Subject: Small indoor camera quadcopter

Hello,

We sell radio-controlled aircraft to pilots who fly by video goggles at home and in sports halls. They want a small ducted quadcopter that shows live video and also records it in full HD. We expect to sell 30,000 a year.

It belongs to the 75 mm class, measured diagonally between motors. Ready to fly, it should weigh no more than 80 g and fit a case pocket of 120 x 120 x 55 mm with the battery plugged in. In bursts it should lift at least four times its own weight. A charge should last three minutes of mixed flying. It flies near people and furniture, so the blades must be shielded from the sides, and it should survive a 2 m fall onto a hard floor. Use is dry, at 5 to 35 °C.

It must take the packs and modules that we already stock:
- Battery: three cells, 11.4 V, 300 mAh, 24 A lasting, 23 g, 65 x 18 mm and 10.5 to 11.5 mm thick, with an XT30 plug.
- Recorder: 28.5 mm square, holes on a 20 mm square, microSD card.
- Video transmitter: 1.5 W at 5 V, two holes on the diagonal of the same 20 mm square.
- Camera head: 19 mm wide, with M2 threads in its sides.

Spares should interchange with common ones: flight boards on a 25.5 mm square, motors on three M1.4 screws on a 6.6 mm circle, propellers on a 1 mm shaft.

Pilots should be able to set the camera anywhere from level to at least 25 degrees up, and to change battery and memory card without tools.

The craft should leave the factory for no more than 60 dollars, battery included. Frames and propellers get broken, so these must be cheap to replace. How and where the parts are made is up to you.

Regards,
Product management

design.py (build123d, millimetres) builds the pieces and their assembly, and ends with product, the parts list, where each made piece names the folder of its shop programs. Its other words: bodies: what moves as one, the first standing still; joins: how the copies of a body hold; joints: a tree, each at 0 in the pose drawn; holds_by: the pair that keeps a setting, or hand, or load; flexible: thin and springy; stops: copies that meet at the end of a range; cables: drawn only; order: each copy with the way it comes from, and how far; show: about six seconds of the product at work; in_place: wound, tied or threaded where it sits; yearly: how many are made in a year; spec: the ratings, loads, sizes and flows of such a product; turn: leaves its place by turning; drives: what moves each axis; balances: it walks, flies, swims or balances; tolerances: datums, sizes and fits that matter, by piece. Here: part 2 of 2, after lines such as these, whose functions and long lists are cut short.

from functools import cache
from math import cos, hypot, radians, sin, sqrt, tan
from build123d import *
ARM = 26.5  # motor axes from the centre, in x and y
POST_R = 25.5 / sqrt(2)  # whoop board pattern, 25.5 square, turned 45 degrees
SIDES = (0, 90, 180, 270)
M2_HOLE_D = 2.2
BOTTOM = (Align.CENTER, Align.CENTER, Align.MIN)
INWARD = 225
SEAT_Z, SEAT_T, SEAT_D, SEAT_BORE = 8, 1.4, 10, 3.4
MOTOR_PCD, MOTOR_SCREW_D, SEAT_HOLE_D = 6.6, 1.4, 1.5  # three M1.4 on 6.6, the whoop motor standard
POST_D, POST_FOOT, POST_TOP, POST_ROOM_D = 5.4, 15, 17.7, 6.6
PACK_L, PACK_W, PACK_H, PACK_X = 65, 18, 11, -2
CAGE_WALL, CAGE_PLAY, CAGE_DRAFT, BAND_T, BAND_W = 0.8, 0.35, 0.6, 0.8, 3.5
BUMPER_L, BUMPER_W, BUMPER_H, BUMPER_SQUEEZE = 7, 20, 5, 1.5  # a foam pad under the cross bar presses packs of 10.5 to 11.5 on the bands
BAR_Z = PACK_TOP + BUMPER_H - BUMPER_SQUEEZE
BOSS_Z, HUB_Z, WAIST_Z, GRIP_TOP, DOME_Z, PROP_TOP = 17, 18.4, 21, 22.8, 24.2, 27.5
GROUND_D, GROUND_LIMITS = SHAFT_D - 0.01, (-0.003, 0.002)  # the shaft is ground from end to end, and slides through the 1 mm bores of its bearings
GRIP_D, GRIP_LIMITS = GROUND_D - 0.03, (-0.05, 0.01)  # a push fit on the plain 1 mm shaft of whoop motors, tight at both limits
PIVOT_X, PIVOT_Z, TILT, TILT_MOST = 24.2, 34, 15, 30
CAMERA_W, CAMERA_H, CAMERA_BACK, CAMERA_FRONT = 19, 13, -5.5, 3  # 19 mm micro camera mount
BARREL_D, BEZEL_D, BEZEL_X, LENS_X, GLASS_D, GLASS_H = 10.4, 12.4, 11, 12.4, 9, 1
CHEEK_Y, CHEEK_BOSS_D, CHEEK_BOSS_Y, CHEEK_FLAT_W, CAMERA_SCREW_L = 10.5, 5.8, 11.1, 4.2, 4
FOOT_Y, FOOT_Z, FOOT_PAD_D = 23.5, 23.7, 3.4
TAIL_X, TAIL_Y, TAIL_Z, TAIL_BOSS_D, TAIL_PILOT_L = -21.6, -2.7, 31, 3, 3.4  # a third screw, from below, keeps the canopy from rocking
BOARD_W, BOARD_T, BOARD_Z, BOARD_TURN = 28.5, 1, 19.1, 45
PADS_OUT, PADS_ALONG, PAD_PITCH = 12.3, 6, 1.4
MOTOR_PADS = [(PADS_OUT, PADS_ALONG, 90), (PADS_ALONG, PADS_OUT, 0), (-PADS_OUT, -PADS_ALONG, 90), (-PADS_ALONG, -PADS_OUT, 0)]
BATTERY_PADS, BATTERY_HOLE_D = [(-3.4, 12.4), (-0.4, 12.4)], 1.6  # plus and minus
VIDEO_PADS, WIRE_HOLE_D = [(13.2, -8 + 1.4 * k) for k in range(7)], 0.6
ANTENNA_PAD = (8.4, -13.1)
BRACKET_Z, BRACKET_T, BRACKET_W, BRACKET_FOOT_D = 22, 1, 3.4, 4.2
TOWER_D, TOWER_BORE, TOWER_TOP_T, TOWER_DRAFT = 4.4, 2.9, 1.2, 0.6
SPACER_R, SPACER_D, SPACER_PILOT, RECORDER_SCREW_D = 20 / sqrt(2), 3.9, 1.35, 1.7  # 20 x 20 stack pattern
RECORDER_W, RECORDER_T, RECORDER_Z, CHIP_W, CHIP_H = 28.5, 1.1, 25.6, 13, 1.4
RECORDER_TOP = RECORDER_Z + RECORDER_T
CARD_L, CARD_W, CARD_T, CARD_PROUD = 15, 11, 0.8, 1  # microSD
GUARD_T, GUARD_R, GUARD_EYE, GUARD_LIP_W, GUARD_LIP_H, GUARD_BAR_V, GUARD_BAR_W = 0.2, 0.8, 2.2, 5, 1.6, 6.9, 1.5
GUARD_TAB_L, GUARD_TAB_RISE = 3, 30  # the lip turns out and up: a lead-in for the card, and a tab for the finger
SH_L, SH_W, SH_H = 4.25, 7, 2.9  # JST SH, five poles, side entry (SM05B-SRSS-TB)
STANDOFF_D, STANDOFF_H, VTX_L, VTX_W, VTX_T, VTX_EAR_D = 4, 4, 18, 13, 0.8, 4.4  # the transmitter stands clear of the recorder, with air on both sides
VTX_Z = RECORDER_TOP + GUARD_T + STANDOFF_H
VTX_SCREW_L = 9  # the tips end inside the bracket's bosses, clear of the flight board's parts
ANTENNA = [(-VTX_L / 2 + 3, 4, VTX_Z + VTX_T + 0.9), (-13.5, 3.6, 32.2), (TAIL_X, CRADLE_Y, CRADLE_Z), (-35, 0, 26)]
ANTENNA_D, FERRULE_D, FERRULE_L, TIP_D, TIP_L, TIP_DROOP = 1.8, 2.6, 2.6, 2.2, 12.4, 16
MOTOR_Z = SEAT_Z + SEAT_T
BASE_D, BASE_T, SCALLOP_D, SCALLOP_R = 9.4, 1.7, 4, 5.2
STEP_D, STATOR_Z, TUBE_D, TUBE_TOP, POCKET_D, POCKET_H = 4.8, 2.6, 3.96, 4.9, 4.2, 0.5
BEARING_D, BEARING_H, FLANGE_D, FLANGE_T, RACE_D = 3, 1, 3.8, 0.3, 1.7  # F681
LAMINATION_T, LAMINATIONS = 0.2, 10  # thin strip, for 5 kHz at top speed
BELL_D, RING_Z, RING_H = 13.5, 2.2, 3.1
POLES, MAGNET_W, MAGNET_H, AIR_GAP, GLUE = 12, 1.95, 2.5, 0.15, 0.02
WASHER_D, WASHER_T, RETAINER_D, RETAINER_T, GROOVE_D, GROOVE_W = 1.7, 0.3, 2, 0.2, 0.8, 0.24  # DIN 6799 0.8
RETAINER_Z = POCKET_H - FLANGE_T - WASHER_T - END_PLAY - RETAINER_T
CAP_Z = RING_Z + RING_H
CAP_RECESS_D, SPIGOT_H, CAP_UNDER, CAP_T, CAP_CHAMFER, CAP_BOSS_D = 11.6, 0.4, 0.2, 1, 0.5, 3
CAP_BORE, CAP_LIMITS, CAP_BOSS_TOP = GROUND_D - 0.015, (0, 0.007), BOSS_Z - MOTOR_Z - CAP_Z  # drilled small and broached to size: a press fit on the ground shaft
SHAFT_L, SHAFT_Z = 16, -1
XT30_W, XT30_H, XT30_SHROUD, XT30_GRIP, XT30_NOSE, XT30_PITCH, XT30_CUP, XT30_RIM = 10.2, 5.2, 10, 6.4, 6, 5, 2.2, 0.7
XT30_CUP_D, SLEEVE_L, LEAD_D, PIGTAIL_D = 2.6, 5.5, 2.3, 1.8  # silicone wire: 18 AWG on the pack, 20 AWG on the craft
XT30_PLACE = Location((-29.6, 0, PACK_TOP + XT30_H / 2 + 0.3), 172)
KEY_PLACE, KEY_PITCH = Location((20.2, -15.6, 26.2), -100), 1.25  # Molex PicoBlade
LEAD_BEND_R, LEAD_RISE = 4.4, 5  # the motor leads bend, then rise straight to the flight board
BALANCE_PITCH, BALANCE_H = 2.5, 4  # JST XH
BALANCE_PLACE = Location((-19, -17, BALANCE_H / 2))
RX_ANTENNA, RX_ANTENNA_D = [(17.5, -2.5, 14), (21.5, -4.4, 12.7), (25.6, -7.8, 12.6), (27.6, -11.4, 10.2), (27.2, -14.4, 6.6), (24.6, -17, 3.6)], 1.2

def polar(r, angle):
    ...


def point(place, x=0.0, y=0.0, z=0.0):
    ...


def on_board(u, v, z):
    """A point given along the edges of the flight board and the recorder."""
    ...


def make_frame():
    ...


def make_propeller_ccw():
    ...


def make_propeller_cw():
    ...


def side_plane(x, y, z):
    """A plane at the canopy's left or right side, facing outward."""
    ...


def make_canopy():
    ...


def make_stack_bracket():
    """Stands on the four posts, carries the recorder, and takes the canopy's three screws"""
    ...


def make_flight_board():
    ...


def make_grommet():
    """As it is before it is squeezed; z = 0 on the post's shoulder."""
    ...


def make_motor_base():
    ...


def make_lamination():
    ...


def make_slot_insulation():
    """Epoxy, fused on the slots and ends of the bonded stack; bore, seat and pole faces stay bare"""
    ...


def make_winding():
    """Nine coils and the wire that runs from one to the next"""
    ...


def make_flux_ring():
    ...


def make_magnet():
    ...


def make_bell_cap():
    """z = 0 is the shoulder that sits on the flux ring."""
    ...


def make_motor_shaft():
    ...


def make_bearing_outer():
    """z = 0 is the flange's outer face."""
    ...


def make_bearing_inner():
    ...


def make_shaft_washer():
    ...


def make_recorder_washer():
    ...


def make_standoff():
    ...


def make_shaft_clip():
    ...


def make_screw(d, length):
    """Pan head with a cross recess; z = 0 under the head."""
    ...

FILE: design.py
def make_recorder():
    """Square to its own edges; the card goes in at -v."""
    with BuildPart() as recorder:
        with BuildSketch():
            RectangleRounded(RECORDER_W, RECORDER_W, 3)
            with PolarLocations(SPACER_R, 4, 45):
                Circle(M2_HOLE_D / 2, mode=Mode.SUBTRACT)
        extrude(amount=RECORDER_T)
        with Locations((0, 0, RECORDER_T)):
            Box(CHIP_W, CHIP_W, CHIP_H, align=BOTTOM)  # video processor under its shield
            with Locations((-2.5, 11)):
                Cylinder(2, 1.3, align=BOTTOM)  # microphone
        with Locations((0, (CARD_L - RECORDER_W) / 2 - CARD_PROUD, -1.7)):
            with Locations((0, 1.2)):
                Box(CARD_W + 2, CARD_L - 0.6, 1.7, align=BOTTOM)
            with Locations((0, 0, 0.4)):
                Box(CARD_W, CARD_L, CARD_T, align=BOTTOM, mode=Mode.SUBTRACT)
    return recorder.part


def make_card():
    with BuildPart() as card:
        Box(CARD_W, CARD_L, CARD_T, align=BOTTOM)
        fillet(card.edges().filter_by(Axis.Z), 0.6)
    return card.part


def make_harness_plug():
    """JST SH plug in its socket, wires toward +x."""
    with BuildPart() as plug:
        Box(SH_L, SH_W, SH_H, align=BOTTOM)
        with Locations((SH_L / 2, 0, SH_H / 2)), GridLocations(0, 1, 1, 5):
            Box(0.6, 0.7, 1.2, mode=Mode.SUBTRACT)
    return plug.part


GUARD_EDGE = RECORDER_W / 2 + CARD_PROUD + 0.2  # inside of the lip, from the recorder's centre


def guard_plate(reach):
    """The card guard's flat part, with its tongue drawn out to reach."""
    hole = SPACER_R / sqrt(2)
    with BuildSketch(mode=Mode.PRIVATE) as plate:
        with Locations((0, -GUARD_BAR_V)):
            Rectangle(2 * hole, GUARD_BAR_W, align=(Align.CENTER, Align.MAX))
            Rectangle(GUARD_LIP_W, reach - GUARD_BAR_V, align=(Align.CENTER, Align.MAX))
        with Locations((0, -(hole + GUARD_BAR_V + GUARD_EYE) / 2)), GridLocations(2 * hole, 0, 2, 1):
            SlotCenterToCenter(hole - GUARD_BAR_V - GUARD_EYE, 2 * GUARD_EYE, rotation=90)
        fillet([v for v in plate.vertices() if abs(v.Y + GUARD_BAR_V + GUARD_BAR_W) < 0.01], 0.6)
        with Locations((0, -hole)), GridLocations(2 * hole, 0, 2, 1):
            Circle(M2_HOLE_D / 2, mode=Mode.SUBTRACT)
    return plate.sketch


def make_card_guard():
    """Its lip keeps the card in the slot; a finger under the tab, or a card on its way in, lifts it with 1.5 N; z = 0 on the recorder"""
    plate = guard_plate(GUARD_EDGE - GUARD_R)
    with BuildPart() as guard:
        extrude(plate, amount=GUARD_T, dir=(0, 0, 1))
        with BuildSketch(Plane.YZ):
            with BuildLine():
                radius = GUARD_R + GUARD_T / 2
                shoulder = JernArc((GUARD_R - GUARD_EDGE, GUARD_T / 2), (-1, 0), radius, 90)
                lip = PolarLine(shoulder @ 1, GUARD_LIP_H - GUARD_R, -90)
                heel = JernArc(lip @ 1, (0, -1), radius, -90 - GUARD_TAB_RISE)
                PolarLine(heel @ 1, GUARD_TAB_L, 180 - GUARD_TAB_RISE)
            trace(line_width=GUARD_T)
        extrude(amount=GUARD_LIP_W / 2, both=True)
    return guard.part


def make_video_transmitter():
    with BuildPart() as transmitter:
        with BuildSketch():
            RectangleRounded(VTX_L, VTX_W, 1)
            SlotCenterToCenter(2 * SPACER_R, VTX_EAR_D)  # ears on the diagonal of the 20 x 20 stack pattern
            with PolarLocations(SPACER_R, 2):
                Circle(M2_HOLE_D / 2, mode=Mode.SUBTRACT)
        extrude(amount=VTX_T)
        with Locations((1, 0, VTX_T)):
            Box(9, VTX_W - 2, 1.5, align=BOTTOM)  # shield
    return transmitter.part


def make_antenna_lead():
    """RG178 coax in a black sleeve, and the sleeve over its end."""
    way = Vector(-cos(radians(TIP_DROOP)), 0, -sin(radians(TIP_DROOP)))
    with BuildPart() as lead:
        with BuildLine():
            Spline(*ANTENNA[:3], tangents=((-1, 0, 0), way))
            Spline(*ANTENNA[2:], tangents=(way, way))
        with BuildSketch(Plane(ANTENNA[0], z_dir=(-1, 0, 0))):
            Circle(ANTENNA_D / 2)
        sweep()
        with Locations(Plane(ANTENNA[-1], z_dir=way)):
            Cylinder(FERRULE_D / 2, FERRULE_L, align=BOTTOM)
    return lead.part


def make_antenna_tip():
    """The quarter-wave radiator in its clear sleeve."""
    with BuildPart() as tip:
        with Locations((0, 0, FERRULE_L)):
            Cylinder(TIP_D / 2, TIP_L, align=BOTTOM)
        fillet(tip.edges().group_by(Axis.Z)[-1], 0.3)
    return tip.part


def make_receiver_antenna():
    with BuildPart() as antenna:
        with BuildLine():
            path = Spline(on_board(*ANTENNA_PAD, BOARD_Z), *RX_ANTENNA, tangents=((0, 0, -1), Vector(RX_ANTENNA[-1]) - Vector(RX_ANTENNA[-2])))
        with BuildSketch(Plane(path @ 0, z_dir=path % 0)):
            Circle(RX_ANTENNA_D / 2)
        sweep()
    return antenna.part


def make_camera():
    """About its pivot, looking along x."""
    with BuildPart() as camera:
        with BuildSketch(Plane.YZ.offset(CAMERA_BACK)):
            RectangleRounded(CAMERA_W - 0.8, CAMERA_H, 3.5)
        extrude(amount=CAMERA_FRONT - CAMERA_BACK)
        chamfer(camera.edges().group_by(Axis.X)[0] + camera.edges().group_by(Axis.X)[-1], 0.8)
        Cylinder(2.2, CAMERA_W, rotation=(90, 0, 0))
        with BuildSketch():
            Polygon((0, 0), (0, BARREL_D / 2), (BEZEL_X - 0.7, BARREL_D / 2), (BEZEL_X, BEZEL_D / 2), (LENS_X - 0.3, BEZEL_D / 2), (LENS_X, BEZEL_D / 2 - 0.3), (LENS_X, 0), align=None)
        revolve(axis=Axis.X)
        with Locations(Plane.YZ.offset(BEZEL_X - 5)), PolarLocations(BARREL_D / 2, 24):  # grip for focusing
            Box(0.5, 0.5, 3.5, align=BOTTOM, mode=Mode.SUBTRACT)
        for side in (1, -1):
            with Locations(side_plane(0, side * CAMERA_W / 2, 0)):
                Cylinder(1, 2 * CAMERA_SCREW_L, mode=Mode.SUBTRACT)
    return camera.part


def make_camera_glass():
    with BuildPart() as glass:
        with BuildSketch():
            with BuildLine():
                flat = Polyline((LENS_X, GLASS_D / 2), (LENS_X, 0), (LENS_X + GLASS_H, 0))
                TangentArc(flat @ 1, flat @ 0, tangent=(0, 1))
            make_face()
        revolve(axis=Axis.X)
    return glass.part


def make_battery():
    with BuildPart() as pack:
        Box(PACK_L, PACK_W, PACK_H, align=BOTTOM)
        fillet(pack.edges(), 1.6)
    return pack.part


def make_bumper():
    """As it is before the pack squeezes it; z = 0 under the cross bar"""
    with BuildPart() as bumper:
        Box(BUMPER_L, BUMPER_W, BUMPER_H, align=(Align.CENTER, Align.CENTER, Align.MAX))
    return bumper.part


def xt30_section(shrink):
    """The XT30 outline: square at plus, chamfered at minus."""
    with BuildSketch(mode=Mode.PRIVATE) as section:
        Rectangle(XT30_W - 2 * shrink, XT30_H - 2 * shrink)
        chamfer(section.vertices().group_by(Axis.X)[-1], 1.4 - shrink / 2)
        fillet(section.vertices().group_by(Axis.X)[0], 0.8)
    return section.sketch


def make_power_plug():
    """XT30 male, on the craft's lead; it mates toward +x."""
    outer, inner = xt30_section(0), xt30_section(0.6)
    with BuildPart() as plug:
        extrude(Plane.YZ * outer, amount=XT30_SHROUD, dir=(1, 0, 0))
        extrude(Plane.YZ.offset(XT30_SHROUD) * inner, amount=XT30_NOSE, dir=(-1, 0, 0), mode=Mode.SUBTRACT)
        with Locations(Plane.YZ), GridLocations(XT30_PITCH, 0, 2, 1):
            Cylinder(XT30_CUP_D / 2, 2 * XT30_CUP)
            Cylinder(1, XT30_SHROUD - 1, align=BOTTOM)
    return plug.part


def make_battery_plug():
    """XT30 female, in the same frame as the male."""
    outer, inner = xt30_section(0), xt30_section(0.59)
    with BuildPart() as plug:
        extrude(Plane.YZ.offset(XT30_SHROUD) * outer, amount=XT30_GRIP, dir=(1, 0, 0))
        extrude(Plane.YZ.offset(XT30_SHROUD) * inner, amount=XT30_NOSE - 0.2, dir=(-1, 0, 0))
        with Locations((XT30_SHROUD + XT30_GRIP / 2 - 0.5, 0, 0)), GridLocations(1.5, XT30_W, 3, 2):  # finger grips
            Box(0.7, 0.7, XT30_H, mode=Mode.SUBTRACT)
        for side in (1, -1):
            with Locations((XT30_SHROUD + XT30_GRIP / 2 - 0.5, 0, side * XT30_H / 2)), GridLocations(1.5, 0, 3, 1):
                Box(0.7, XT30_W, 0.5, mode=Mode.SUBTRACT)
        with BuildSketch(Plane.YZ.offset(XT30_SHROUD + XT30_GRIP - XT30_RIM)):  # rim round the solder cups
            RectangleRounded(XT30_W + XT30_RIM, XT30_H, 0.6)
        extrude(amount=2 * XT30_RIM)
        with BuildSketch(Plane.YZ.offset(XT30_SHROUD + XT30_GRIP)):
            RectangleRounded(XT30_W - XT30_RIM, XT30_H - 2 * XT30_RIM, 0.6)
        extrude(amount=XT30_RIM, mode=Mode.SUBTRACT)
        with Locations(Plane.YZ), GridLocations(XT30_PITCH, 0, 2, 1):
            Cylinder(1, XT30_SHROUD - 0.5, align=BOTTOM, mode=Mode.SUBTRACT)
            with Locations((0, 0, XT30_SHROUD + XT30_GRIP)):
                Cylinder(XT30_CUP_D / 2, XT30_CUP, align=BOTTOM)
    return plug.part


def make_sleeve():
    """Heat-shrink over a solder cup."""
    with BuildPart() as sleeve:
        with BuildSketch(Plane.XZ):
            bore = [(XT30_CUP_D / 2, 0), (XT30_CUP_D / 2, XT30_CUP), (LEAD_D / 2 + 0.1, XT30_CUP + 1), (LEAD_D / 2 + 0.1, SLEEVE_L)]
            Polygon(*[(r + 0.4, z) for r, z in bore], *bore[::-1], align=None)
        revolve(axis=Axis.Z)
    return sleeve.part


def make_wire_plug(poles, pitch, long, high):
    """A small keyed plug; the wires leave at x = 0 toward -x."""
    with BuildPart() as plug:
        Box(long, (poles + 0.8) * pitch, high, align=(Align.MIN, Align.CENTER, Align.CENTER))
        Box(0.8, (poles + 1.3) * pitch, high, align=(Align.MIN, Align.CENTER, Align.CENTER))
        with Locations((long, 0, 0)), GridLocations(0, pitch, 1, poles):
            Box(long, pitch / 2, pitch / 2, mode=Mode.SUBTRACT)
    return plug.part


# Places. Motors run front left, rear left, rear right, front right; a motor's x points away from the centre.
ROTORS = ("front left rotor", "rear left rotor", "rear right rotor", "front right rotor")
MOTORS = [Location((*polar(ARM * sqrt(2), 45 + angle), MOTOR_Z), 45 + angle) for angle in SIDES]
BLADE_ANGLES = (57, 28, 28, -47)
PROPELLERS = [Location((motor.position.X, motor.position.Y, 0), angle) for motor, angle in zip(MOTORS, BLADE_ANGLES)]
BOARD_PLACE, RECORDER_PLACE = Location((0, 0, BOARD_Z), BOARD_TURN), Location((0, 0, RECORDER_Z), BOARD_TURN)
PAD_PLACES = [BOARD_PLACE * Location((u, v, 0), turn) for u, v, turn in MOTOR_PADS]
HARNESS_PLUGS = [RECORDER_PLACE * Location((u, v, RECORDER_T), turn) for u, v, turn in ((-10.2, -1, -90), (10.2, 0.5, 90))]
CAMERA_PLACE = Location((PIVOT_X, 0, PIVOT_Z), (0, -TILT, 0))
ANTENNA_PLACE = Location(ANTENNA[-1], (0, -90 - TIP_DROOP, 0))
POSTS = [polar(POST_R, angle) for angle in SIDES]
UPSIDE_DOWN = Rot(180, 0, 0)
CANOPY_SCREWS = [*(side_plane(0, side * FOOT_Y, FOOT_Z).location for side in (1, -1)), Pos(TAIL_X, TAIL_Y, TAIL_Z - TOWER_TOP_T) * UPSIDE_DOWN]
POLE_Y = (-XT30_PITCH / 2, XT30_PITCH / 2)  # plus, minus

if __name__ == "__main__":
    base, lamination, winding, outer, inner = make_motor_base(), make_lamination(), make_winding(), make_bearing_outer(), make_bearing_inner()
    ring, magnet, cap, shaft, washer, clip = make_flux_ring(), make_magnet(), make_bell_cap(), make_motor_shaft(), make_shaft_washer(), make_shaft_clip()
    ccw, cw, grommet = make_propeller_ccw(), make_propeller_cw(), make_grommet()
    insulation, harness_plug, sleeve = make_slot_insulation(), make_harness_plug(), make_sleeve()
    motor_screw, stack_screw, canopy_screw = make_screw(MOTOR_SCREW_D, 3), make_screw(MOTOR_SCREW_D, 5), make_screw(MOTOR_SCREW_D, 4)
    recorder_screw, recorder_washer, camera_screw = make_screw(RECORDER_SCREW_D, 5), make_recorder_washer(), make_screw(2, CAMERA_SCREW_L)
    standoff, transmitter_screw = make_standoff(), make_screw(RECORDER_SCREW_D, VTX_SCREW_L)
    bearings = [place for motor in MOTORS for place in (motor * Pos(0, 0, POCKET_H - FLANGE_T), motor * Pos(0, 0, TUBE_TOP + FLANGE_T) * UPSIDE_DOWN)]
    assembly = Compound(children=[
        Location() * make_frame(),  # Frame-1
        Location() * make_canopy(),  # Canopy-1
        *[place * cw for place in PROPELLERS[0::2]],  # Propeller CW
        *[place * ccw for place in PROPELLERS[1::2]],  # Propeller CCW
        *[motor * base for motor in MOTORS],  # Motor base
        *[motor * Pos(0, 0, STATOR_Z + k * LAMINATION_T) * lamination for motor in MOTORS for k in range(LAMINATIONS)],  # Lamination
        *[motor * Pos(0, 0, STATOR_Z) * insulation for motor in MOTORS],  # Slot insulation
        *[motor * Pos(0, 0, STATOR_Z) * winding for motor in MOTORS],  # Winding
        *[place * outer for place in bearings],  # Bearing outer ring
        *[place * inner for place in bearings],  # Bearing inner ring
        *[motor * Pos(0, 0, RING_Z) * ring for motor in MOTORS],  # Flux ring
        *[motor * Location((0, 0, CAP_Z - SPIGOT_H - MAGNET_H), k * 360 / POLES) * magnet for motor in MOTORS for k in range(POLES)],  # Magnet
        *[motor * Pos(0, 0, CAP_Z) * cap for motor in MOTORS],  # Bell cap
        *[motor * Pos(0, 0, SHAFT_Z) * shaft for motor in MOTORS],  # Motor shaft
        *[motor * Pos(0, 0, z) * washer for motor in MOTORS for z in (RETAINER_Z + RETAINER_T, TUBE_TOP + FLANGE_T)],  # Shaft washer
        *[motor * Pos(0, 0, RETAINER_Z) * clip for motor in MOTORS],  # Shaft clip
        *[motor * Pos(*polar(MOTOR_PCD / 2, angle), -SEAT_T) * UPSIDE_DOWN * motor_screw for motor in MOTORS for angle in (0, 120, 240)],  # Motor screw
        BOARD_PLACE * make_flight_board(),  # Flight board-1
        *[Pos(x, y, POST_TOP) * grommet for x, y in POSTS],  # Grommet
        Location() * make_receiver_antenna(),  # Receiver antenna-1
        Location() * make_stack_bracket(),  # Stack bracket-1
        *[Pos(x, y, BRACKET_Z + BRACKET_T) * stack_screw for x, y in POSTS],  # Stack screw
        RECORDER_PLACE * make_recorder(),  # Recorder-1
        *[place * harness_plug for place in HARNESS_PLUGS],  # Recorder plug
        RECORDER_PLACE * Pos(0, (CARD_L - RECORDER_W) / 2 - CARD_PROUD, -1.3) * make_card(),  # Memory card-1
        RECORDER_PLACE * Pos(0, 0, RECORDER_T) * make_card_guard(),  # Card guard-1
        *[Pos(*polar(SPACER_R, angle), RECORDER_TOP) * recorder_washer for angle in (90, 180)],  # Recorder washer
        *[Pos(0, y, RECORDER_TOP + GUARD_T) * recorder_screw for y in (SPACER_R, -SPACER_R)],  # Recorder screw
        *[Pos(x, 0, RECORDER_TOP + GUARD_T) * standoff for x in (SPACER_R, -SPACER_R)],  # Standoff
        Pos(0, 0, VTX_Z) * make_video_transmitter(),  # Video transmitter-1
        *[Pos(x, 0, VTX_Z + VTX_T) * transmitter_screw for x in (SPACER_R, -SPACER_R)],  # Transmitter screw
        Location() * make_antenna_lead(),  # Video antenna lead-1
        ANTENNA_PLACE * make_antenna_tip(),  # Video antenna tip-1
        CAMERA_PLACE * make_camera(),  # Camera-1
        CAMERA_PLACE * make_camera_glass(),  # Camera lens-1
        *[side_plane(PIVOT_X, side * CHEEK_Y, PIVOT_Z).location * camera_screw for side in (1, -1)],  # Camera screw
        *[place * canopy_screw for place in CANOPY_SCREWS],  # Canopy screw
        KEY_PLACE * make_wire_plug(2, KEY_PITCH, 3.8, 2.4),  # Menu key plug-1
        Pos(PACK_X, 0, BAND_T) * make_battery(),  # Battery-1
        Pos(0, 0, BAR_Z) * make_bumper(),  # Battery bumper-1
        XT30_PLACE * make_power_plug(),  # Power plug-1
        XT30_PLACE * make_battery_plug(),  # Battery plug-1
        *[XT30_PLACE * Location((x, y, 0), (0, turn, 0)) * sleeve for x, turn in ((XT30_SHROUD + XT30_GRIP, 90), (0, -90)) for y in POLE_Y],  # Sleeve
        BALANCE_PLACE * make_wire_plug(4, BALANCE_PITCH, 7.5, BALANCE_H),  # Balance plug-1
    ])


def cable(d, colour, points, first=None, last=None, ends=("frame", "frame")):
    """A cable through points, with its directions at both ends, and the bodies that carry these."""
    points = [Vector(p) for p in points]
    ways = [(points[min(k + 1, len(points) - 1)] - p).normalized() + (p - points[max(k - 1, 0)]).normalized() if 0 < k < len(points) - 1 else None for k, p in enumerate(points)]
    ways[0], ways[-1] = Vector(first or points[1] - points[0]), Vector(last or points[-1] - points[-2])
    bodies = [ends[0], *["frame"] * (len(points) - 2), ends[1]]
    return {"d": d, "finish": f"{colour} plastic", "through": [[body, [round(c, 2) for c in p], [round(c, 3) for c in way.normalized()]] for body, p, way in zip(bodies, points, ways)]}


def motor_lead(motor, pads, colour):
    """Three twisted phase wires, from the winding under the duct and up to their holes in the flight board."""
    start, foot = point(motor, -3.6, 0, STATOR_Z - 0.7), point(pads, 0, 0, -LEAD_RISE)
    out = (point(motor, -1, 0, -0.45) - motor.position).normalized()
    side = (foot - start - Vector(0, 0, foot.Z - start.Z)).normalized()
    swing = (Vector(0, 1 if start.Y > 0 else -1) - side * side.dot(Vector(0, 1 if start.Y > 0 else -1))) * 1.2
    low = foot - (side + Vector(0, 0, 1)) * LEAD_BEND_R
    run = Edge.make_spline([start, point(motor, -7, 0, 0.9), (start + low) / 2 + swing - Vector(0, 0, 0.5), low], tangents=[out, side])
    path = Wire([run, Edge.make_tangent_arc(low, side, foot)])
    row, steps, wires = point(pads, 1) - pads.position, 20, []
    for wire in (-1, 0, 1):
        points = []
        for k in range(steps + 1):
            t = k / steps
            way = path % t
            across = side.cross(Vector(0, 0, 1))
            across = (across - way * across.dot(way)).normalized()
            turn = radians(90 + 120 * wire + 720 * t)
            twisted = (across * cos(turn) + way.cross(across) * sin(turn)) * 0.44
            flat = across * -0.75 * wire if t < 0.5 else row * (PAD_PITCH * wire * (-1 if row.dot(across) > 0 else 1))
            share = max(0.0, 1 - min(t, 1 - t) / 0.25)
            share = share * share * (3 - 2 * share)
            points.append(path @ t + twisted * (1 - share) + flat * share)
        wires.append(cable(0.7, colour, [*points, points[-1] + Vector(0, 0, LEAD_RISE)], out, (0, 0, 1)))
    return wires


def video_wire(k, colour, beyond, last):
    """From pad k of the flight board, round the recorder's edge and in under the canopy."""
    u, v = VIDEO_PADS[k]
    return cable(0.6, colour, [on_board(u, v, BOARD_Z + BOARD_T), on_board(u + 2, v, 24.6), on_board(u + 1.8, v, 29.6), *beyond], (0, 0, 1), last)


cables = [wire for motor, place, colour in zip(MOTORS, PAD_PLACES, ("red", "black", "red", "black")) for wire in motor_lead(motor, place, colour)]
for k, colour in enumerate(("red", "black", "yellow", "green")):  # to the transmitter: 5 V, ground, video, control
    cables.append(video_wire(k, colour, [(11.8 - 0.7 * k, 2 + 1.2 * k, 34.2), (7.6, -1.8 + 1.3 * k, VTX_Z + VTX_T + 0.3)], (-0.6, -0.5, -1)))
for k, colour in enumerate(("red", "black", "yellow")):  # to the recorder: VBAT, ground, video
    cables.append(video_wire(4 + k, colour, [(8 - k, 7.4, 34.2), (6.6 - k, 0, 35.6), (4.6 - k, -7.4, 34.2), point(HARNESS_PLUGS[0], 6.4 - 0.3 * k, 1 - k, 3.4), point(HARNESS_PLUGS[0], SH_L / 2 - 0.1, 1 - k, SH_H / 2)], on_board(0, 1, 0)))
CAMERA_LOOP = [(1.8, 11.4, 30.6), (-1.6, 9, 34.8), (-5, 3, 35.6), (-1.6, -4, 36.4), (5.4, -5.6, 37.6), (10.6, -4.8, 36.6), (14.8, -3.2, 33.2)]  # 50 of lead: the canopy lies beside the stack while it is plugged in
cables.append(cable(1.2, "blue", [point(HARNESS_PLUGS[1], SH_L / 2 - 0.1, 0, SH_H / 2), *CAMERA_LOOP, point(CAMERA_PLACE, CAMERA_BACK, -2, 0)], on_board(0, 1, 0), point(CAMERA_PLACE, 1) - CAMERA_PLACE.position, ("frame", "camera")))
for side, colour, slack in ((1, "#18a078", [(17, -9, 26.6), (17.2, -12.6, 26.2), (20, -12.6, 25.6), (23.4, -14, 26), (25, -11.8, 26.6), (22.6, -11, 27), (21.2, -13.2, 27)]),
                            (-1, "black", [(18.4, -8.4, 26.2), (20.8, -11.2, 25.2), (24, -11, 25.2), (26.2, -12, 26.2), (24, -12.8, 27.4), (21, -11.8, 26.4), (19.9, -13.8, 26.4)])):  # the camera's menu key
    cables.append(cable(0.9, colour, [point(CAMERA_PLACE, CAMERA_BACK, -6 + 0.5 * side, -1), (16.2 + 0.5 * side, -6.6, 29.4), *slack, point(KEY_PLACE, 0, side * KEY_PITCH / 2)],
                        CAMERA_PLACE.position - point(CAMERA_PLACE, 1), point(KEY_PLACE, 1) - KEY_PLACE.position, ("camera", "frame")))
AFT, PACK_END = point(XT30_PLACE, 1) - XT30_PLACE.position, PACK_X - PACK_L / 2
# The craft's lead lies in a loop on the pack: its plug draws out 20, clear of the ducts, and is mated and parted there between the fingers
PIGTAILS = ([(-10, 5, 14.6), (-7.6, 0.4, 12.9), (-9.8, -4.6, 12.8), (-14.8, -4.8, 12.8), (-18.6, -0.8, 12.9), (-21.4, 1.3, 13.8)],
            [(-7.8, 6.8, 14.2), (-5.4, 0.6, 12.9), (-8.2, -6.4, 12.8), (-15, -7, 12.8), (-20, -4, 13.3)])
for pad, y, colour, way in zip(BATTERY_PADS, POLE_Y, ("red", "black"), PIGTAILS):
    cables.append(cable(PIGTAIL_D, colour, [on_board(*pad, BOARD_Z), *way, *(point(XT30_PLACE, -out, y) for out in (SLEEVE_L, XT30_CUP))], (0, 0, -1), AFT))
PACK_LEADS = ([(-53.2, 4.6, 15.4), (-51.6, 2, 17.9), (-46, -1, 18.6), (-41.6, -3.8, 18.1), (-40, -6, 13.6), (-38, -5, 9), (PACK_END, -4.2, 8)],
              [(-54.4, -0.2, 15.8), (-52.8, -0.4, 18.8), (-46.4, 1.3, 19.7), (-41, 0.6, 19.2), (-38, -3, 18.7), (-37.2, -5.8, 15.4), (-37.4, -7.6, 11), (PACK_END, -6.6, 8)])
for y, colour, way in zip(POLE_Y, ("red", "black"), PACK_LEADS):
    cables.append(cable(LEAD_D, colour, [*(point(XT30_PLACE, XT30_SHROUD + XT30_GRIP + out, y) for out in (XT30_CUP, SLEEVE_L)), *way], AFT, (1, 0, -0.4)))
for k, colour in enumerate(("black", "red", "red", "red")):  # balance lead
    cables.append(cable(1.2, colour, [(PACK_END, -6.6 + 1.3 * k, 3.4), (-38.4 - 0.6 * k, -10.6, 3.4 + 0.3 * k), (-34.4, -14.4 - 1.2 * k, 3.2), point(BALANCE_PLACE, 0, (1.5 - k) * BALANCE_PITCH)], (-1, 0, 0), (1, 0, 0)))


def copies(name, motor, each=1):
    """The copies of a piece that belong to one motor."""
    return [f"{name}-{motor * each + k + 1}" for k in range(each)]


def put(names, way, travel):
    return {"put": names if isinstance(names, list) else [names], "from": list(way), "travel": travel}


def propeller(motor):
    return f"Propeller {'CCW' if motor % 2 else 'CW'}-{motor // 2 + 1}"


def rotor_body(m):
    return [propeller(m), *(name for piece, each in (("Flux ring", 1), ("Magnet", POLES), ("Bell cap", 1), ("Motor shaft", 1), ("Shaft washer", 2), ("Shaft clip", 1), ("Bearing inner ring", 2)) for name in copies(piece, m, each))]


def motor_joins(m):
    base, ring, cap, shaft = (f"{name}-{m + 1}" for name in ("Motor base", "Flux ring", "Bell cap", "Motor shaft"))
    stack = copies("Lamination", m, LAMINATIONS)
    return [*([name, base, "glue"] for name in stack), *([name, base, "press"] for name in copies("Bearing outer ring", m, 2)),
            *([upper, lower, "glue"] for lower, upper in zip(stack, stack[1:])),  # baked into one stack by their varnish
            [f"Slot insulation-{m + 1}", stack[0], "glue"], [f"Winding-{m + 1}", f"Slot insulation-{m + 1}", "tie"],
            *([name, ring, "glue"] for name in copies("Magnet", m, POLES)), [ring, cap, "glue"],
            [shaft, cap, "press"], [f"Shaft clip-{m + 1}", shaft, "snap"], [propeller(m), shaft, "press"]]


UP, DOWN = (0, 0, 1), (0, 0, -1)

def motor_steps(m):
    outer, inner, washers = copies("Bearing outer ring", m, 2), copies("Bearing inner ring", m, 2), copies("Shaft washer", m, 2)
    return [
        {"group": f"stator {m + 1}", "steps": [{"put": [f"Lamination-{m * LAMINATIONS + 1}"]}, *(put(name, UP, 3) for name in copies("Lamination", m, LAMINATIONS)[1:]),
                                             {"put": [f"Slot insulation-{m + 1}"], "in_place": "poured"}, {"put": [f"Winding-{m + 1}"], "in_place": "wound"}]},
        {"group": f"bell {m + 1}", "steps": [{"put": [f"Bell cap-{m + 1}"]}, put(f"Motor shaft-{m + 1}", DOWN, 12), put(f"Flux ring-{m + 1}", DOWN, 10), put(copies("Magnet", m, POLES), DOWN, 10), put(washers[1], DOWN, 10)]},
        {"group": f"motor {m + 1}", "steps": [{"put": [f"Motor base-{m + 1}"]}, put([outer[0], inner[0]], DOWN, 4), put([outer[1], inner[1]], UP, 4), put(f"@stator {m + 1}", UP, 6),
                                            put(f"@bell {m + 1}", UP, 10), put(washers[0], DOWN, 3), put(f"Shaft clip-{m + 1}", (*polar(1, INWARD + SIDES[m]), 0), 9)]},
        put(f"@motor {m + 1}", UP, 20), put(copies("Motor screw", m, 3), DOWN, 12)]


def screw(name, d, pitch, length, grams):
    return {"bought": name, "material": "steel", "finish": "nickel steel", "grams": grams, "threads": [{"male": True, "d": d, "pitch": pitch, "from": [0, 0, 0], "to": [0, 0, -length]}]}


def bought(name, material, finish, grams):
    return {"bought": name, "material": material, "finish": finish, "grams": grams}


BEARING, RECORDER = "flanged ball bearing F681 1 x 3 x 1", "1080p60 split camera recorder 4.5-20 V 1.9 W"
CAMERA, VIDEO_ANTENNA = "19 mm FPV camera head, 2 MP, 1.8 mm lens", "5.8 GHz whip antenna on RG178 coax"
RATED_AMPS, BURST_AMPS, TORQUE_PER_AMP = 5, 6, 0.00106  # 9000 rpm/V
TOP_RPM, TOP_THRUST = 50000, 0.9  # where the propeller takes the burst current; newtons a rotor, five times what hovering needs

product = {
    "name": "75 mm ducted FPV quadcopter",
    "yearly": 30000,
    "balances": True,
    "pieces": {
        "Frame": {"folder": "frame", "material": "PP", "finish": "#8b8b88 plastic"},
        "Canopy": {"folder": "canopy", "material": "PP", "finish": "#2e2f31 plastic"},
        "Stack bracket": {"folder": "stack_bracket", "material": "PA6", "finish": "black plastic"},
        "Propeller CW": {"folder": "propeller_cw", "material": "PA6", "finish": "#f8452c plastic"},  # dyed nylon, translucent at this thickness: the shop moulds clear PC no thinner than 1 mm
        "Propeller CCW": {"folder": "propeller_ccw", "material": "PA6", "finish": "#f8452c plastic"},
        "Motor base": {"folder": "motor_base", "material": "aluminium 6061-T6", "finish": "#c81e28 anodised aluminium",
                       "threads": [{"male": False, "d": MOTOR_SCREW_D, "pitch": 0.3, "from": [*polar(MOTOR_PCD / 2, a), 0], "to": [*polar(MOTOR_PCD / 2, a), BASE_T]} for a in (0, 120, 240)]},
        "Bell cap": {"folder": "bell_cap", "material": "aluminium 6061-T6", "finish": "#c81e28 anodised aluminium"},
        "Flux ring": {"folder": "flux_ring", "material": "mild steel S235", "finish": "blackened steel"},
        "Lamination": {"folder": "lamination", "material": "electrical steel M270-35A", "finish": "steel"},  # the same silicon steel rolled to 0.2 is sold as NO20
        "Motor shaft": {"folder": "motor_shaft", "material": "stainless steel 420", "finish": "stainless steel"},
        "Card guard": {"folder": "card_guard", "material": "stainless spring steel 301", "finish": "stainless steel"},
        "Flight board": {"folder": "flight_board", "material": "FR4", "finish": "black plastic"},
        "Slot insulation": bought("epoxy coating resin for stator slots, class H", "epoxy resin", "#2f7d4f plastic", 0.03),
        "Winding": bought("enamelled copper wire 0.2, class 180, nine coils of 19 turns in delta, 9000 rpm/V 5 A", "copper", "copper", 0.4),
        "Magnet": bought("NdFeB N52H arc magnet 2 x 2.5 x 0.5", "NdFeB", "nickel", 0.018),
        "Bearing outer ring": bought(BEARING, "bearing steel", "steel", 0.03),
        "Bearing inner ring": bought(BEARING, "bearing steel", "steel", 0.01),
        "Shaft washer": bought("shim washer 1 x 1.7 x 0.3", "brass", "brass", 0.004),
        "Shaft clip": {**bought("E-clip DIN 6799 0.8", "spring steel", "blackened steel", 0.004), "flexible": True},
        "Motor screw": screw("pan head screw M1.4 x 3 with locking patch", MOTOR_SCREW_D, 0.3, 3, 0.06),
        "Stack screw": screw("thread-forming screw 1.4 x 5", MOTOR_SCREW_D, -0.5, 5, 0.08),
        "Canopy screw": screw("thread-forming screw 1.4 x 4", MOTOR_SCREW_D, -0.5, 4, 0.07),
        "Recorder screw": screw("thread-forming screw 1.7 x 5", RECORDER_SCREW_D, -0.6, 5, 0.13),
        "Transmitter screw": screw("thread-forming screw 1.7 x 9", RECORDER_SCREW_D, -0.6, VTX_SCREW_L, 0.2),
        "Recorder washer": bought("shim washer 2.2 x 4.5 x 0.2", "steel", "nickel steel", 0.02),
        "Standoff": bought("nylon spacer 2.2 x 4 x 4", "PA6", "black plastic", 0.04),
        "Camera screw": screw("pan head screw M2 x 4 with locking patch", 2, 0.4, CAMERA_SCREW_L, 0.17),
        "Grommet": bought("damping grommet 4.6 x 4", "silicone", "black rubber", 0.04),
        "Receiver antenna": {**bought("2.4 GHz wire antenna, 31 mm", "copper", "black rubber", 0.1), "flexible": True},
        "Recorder": bought(RECORDER, "FR4", "#1c1c1c plastic", 6),
        "Recorder plug": bought(RECORDER, "PA6", "#f0ece0 plastic", 0.2),
        "Memory card": bought("microSD card 32 GB", "ABS", "black plastic", 0.25),
        "Video transmitter": bought("5.8 GHz video transmitter 25-200 mW, 5 V 1.5 W, with mounting ears", "FR4", "#1c1c1c plastic", 2.4),
        "Video antenna lead": bought(VIDEO_ANTENNA, "copper", "black rubber", 0.5),
        "Video antenna tip": bought(VIDEO_ANTENNA, "copper", "#eeeae2 plastic", 0.1),
        "Camera": {**bought(CAMERA, "ABS", "black plastic", 4.6),
                   "threads": [{"male": False, "d": 2, "pitch": 0.4, "from": [0, side * CAMERA_W / 2, 0], "to": [0, side * (CAMERA_W / 2 - CAMERA_SCREW_L), 0]} for side in (1, -1)]},
        "Camera lens": bought(CAMERA, "glass", "#202838 glass", 0.2),
        "Menu key plug": bought("PicoBlade 1.25 plug, 2 poles", "PA6", "white plastic", 0.05),
        "Battery": bought("LiPo HV battery pack 3S 11.4 V 300 mAh 80/160C", "lithium polymer", "#9a9ca3 plastic", 20.4),  # 23 g with its leads and plugs
        "Battery bumper": bought("firm microcellular foam pad 7 x 20 x 5", "foam", "black foam", 0.15),
        "Power plug": bought("XT30 plug, male", "PA6", "#f0c020 plastic", 0.7),
        "Battery plug": bought("XT30 plug, female", "PA6", "#f0c020 plastic", 0.9),
        "Sleeve": bought("heat-shrink sleeve 3 mm", "rubber", "black rubber", 0.03),
        "Balance plug": bought("JST XH plug, 4 poles", "PA6", "white plastic", 0.3),
    },
    "tolerances": {"Motor shaft": {"features": [{"at": [GROUND_D / 2, 0, SHAFT_L / 2], "size": list(GROUND_LIMITS)}]},
                   "Bell cap": {"features": [{"at": [0, 0, CAP_BOSS_TOP / 2], "d": CAP_BORE, "size": list(CAP_LIMITS), "ra": 0.8}]},
                   **{f"Propeller {hand}": {"features": [{"at": [0, 0, WAIST_Z], "d": GRIP_D, "size": list(GRIP_LIMITS)}]} for hand in ("CW", "CCW")}},
    "bodies": {"frame": ["Frame-1"], **{name: rotor_body(m) for m, name in enumerate(ROTORS)}, "camera": ["Camera-1", "Camera lens-1", "Camera screw-1", "Camera screw-2"]},
    "joins": [*(join for m in range(4) for join in motor_joins(m)),
              ["Receiver antenna-1", "Flight board-1", "solder"], ["Video antenna lead-1", "Video transmitter-1", "solder"],
              ["Battery bumper-1", "Frame-1", "press"],  # the pack slides in under it by hand, up to the front stop; it presses with 9 N, and friction holds the pack with about as much
              ["Camera lens-1", "Camera-1", "glue"],  # the camera's maker seats the glass in its barrel
              ["Battery plug-1", "Power plug-1", "press"],  # plugged in by hand, and held by the spring of its pins
              *([f"Sleeve-{k + 1}", "Power plug-1" if k > 1 else "Battery plug-1", "press"] for k in range(4))],  # shrunk on with hot air
    "joints": [*({"name": name, "type": "hinge", "on": "frame", "moves": name, "at": list(motor.position), "axis": [0, 0, 1]} for name, motor in zip(ROTORS, MOTORS)),
               {"name": "camera tilt", "type": "hinge", "on": "frame", "moves": "camera", "at": [PIVOT_X, 0, PIVOT_Z], "axis": [0, -1, 0], "range": [-TILT, TILT_MOST - TILT], "holds_by": ["Camera screw-1", "Canopy-1"]}],
    "stops": [{"joint": "camera tilt", "at": end, "between": ["Camera-1", "Canopy-1"]} for end in (-TILT, TILT_MOST - TILT)],
    "drives": [{"joint": name, "by": [f"Winding-{m + 1}", f"Magnet-{m * POLES + 1}"], "rated": RATED_AMPS * TORQUE_PER_AMP, "peak": BURST_AMPS * TORQUE_PER_AMP, "speed": TOP_RPM * 6, "brake": False} for m, name in enumerate(ROTORS)],
    # Rails: VBAT, 11.4 V from the pack (24 A lasting, 48 A in bursts) through the XT30, the 30 A fuse and the 0.5 mohm shunt: 11.5 A at the drives' rating, 15.4 A at their peak, with the recorder's 0.17 A;
    #   5 V 1 A from the step-down converter, loaded with 0.6 A (transmitter, regulator); 3.3 V 0.3 A from the regulator (processor, gyroscope, overlay, receiver, speed controllers).
    #   USB alone feeds these two rails only: a diode ahead of the converter keeps it off VBAT.
    # Motors: each on its own EFM8 and three transistor pairs, 5 A and 6 A for 5 s, by three twisted wires soldered to the board. They have no brakes or encoders: the idle phase is sensed.
    # Limit: the processor scales full throttle to 7.1 V at a motor (62% of 11.4 V), which gives 50,000 rpm at 6 A, and backs off when the shunt reads over 18 A. The transmitter stays at 25 mW until armed.
    # Sensors: gyroscope, accelerometer, volts and amps are on the board. Camera: blue cable to the recorder, video on the yellow wires to the overlay and on to the transmitter.
    # The pack has no protection board, as on all such craft: the processor warns of low volts, and the balance plug serves the charger.
    # Stop: the radio's arming switch and its failsafe cut all four drives; the XT30 isolates the pack.
    "cables": cables,
    "order": [
        {"put": ["Frame-1"]}, put("Battery bumper-1", DOWN, 20),
        *(step for m in range(4) for step in motor_steps(m)),
        {"group": "flight board", "steps": [{"put": ["Flight board-1"]}, *(put(f"Grommet-{k + 1}", (*polar(1, angle), 0), 7) for k, angle in enumerate(SIDES))]},
        put("@flight board", UP, 15),  # the motor wires are led up through it and soldered on top
        {"put": ["Receiver antenna-1"], "in_place": "threaded"},  # soldered to the board beforehand, and only led out under the nose here
        put("Stack bracket-1", UP, 10), put([f"Stack screw-{k + 1}" for k in range(4)], UP, 10),
        {"group": "recorder", "steps": [{"put": ["Recorder-1", "Recorder plug-1", "Recorder plug-2"]}, put("Memory card-1", on_board(0, -1, 0), 18)]},
        put("@recorder", UP, 10), put(["Card guard-1", "Recorder washer-1", "Recorder washer-2"], UP, 10), put(["Recorder screw-1", "Recorder screw-2", "Standoff-1", "Standoff-2"], UP, 10),
        {"group": "transmitter", "steps": [{"put": ["Video transmitter-1"]}, put(["Video antenna lead-1", "Video antenna tip-1"], UP, 12)]}, put("@transmitter", UP, 12),
        put(["Transmitter screw-1", "Transmitter screw-2"], UP, 12),
        {"group": "canopy", "steps": [{"put": ["Canopy-1"]}, put(["Camera-1", "Camera lens-1"], DOWN, 25), put("Camera screw-1", (0, 1, 0), 20), put("Camera screw-2", (0, -1, 0), 20)]},
        put("@canopy", UP, 25), put("Canopy screw-1", (0, 1, 0), 30), put("Canopy screw-2", (0, -1, 0), 30), put("Canopy screw-3", DOWN, 35),
        *({"put": [propeller(m)], "path": [[0, 0, 7.7], [*polar(12, 45 + angle), 0], [0, 0, 20]],
           **({"turn": {"at": list(MOTORS[m].position), "axis": list(UP), "angle": -25}} if m == 3 else {})} for m, angle in enumerate(SIDES)),  # front right: between the card's tab and the camera
        put("Menu key plug-1", (0, -0.5, 0.87), 30),
        put("Battery-1", (-1, 0, 0), 85),
        {"group": "power lead", "steps": [{"put": ["Power plug-1"]}, put(["Sleeve-3", "Sleeve-4"], -AFT, 8), put("Battery plug-1", AFT, 8), put(["Sleeve-1", "Sleeve-2"], AFT, 8)]},
        put("@power lead", AFT, 22), put("Balance plug-1", (0, -1, 0), 40)],  # the plugs are mated behind the ducts, and tucked in between them
    "show": [{"move": {"camera tilt": -TILT}, "seconds": 0.7}, {"move": {"camera tilt": TILT_MOST - TILT}, "seconds": 1},
             {"move": {name: 360 * (1 if m % 2 else -1) for m, name in enumerate(ROTORS)}, "seconds": 1.3},
             {"move": {name: 2520 * (1 if m % 2 else -1) for m, name in enumerate(ROTORS)}, "seconds": 3, "steady": True}],
    "spec": {"grams": 72, "size": [None, 98, 45], "volts": 11.4, "watts": 175, "loads": [{"on": propeller(m), "newtons": TOP_THRUST, "way": list(UP)} for m in range(4)]},
}
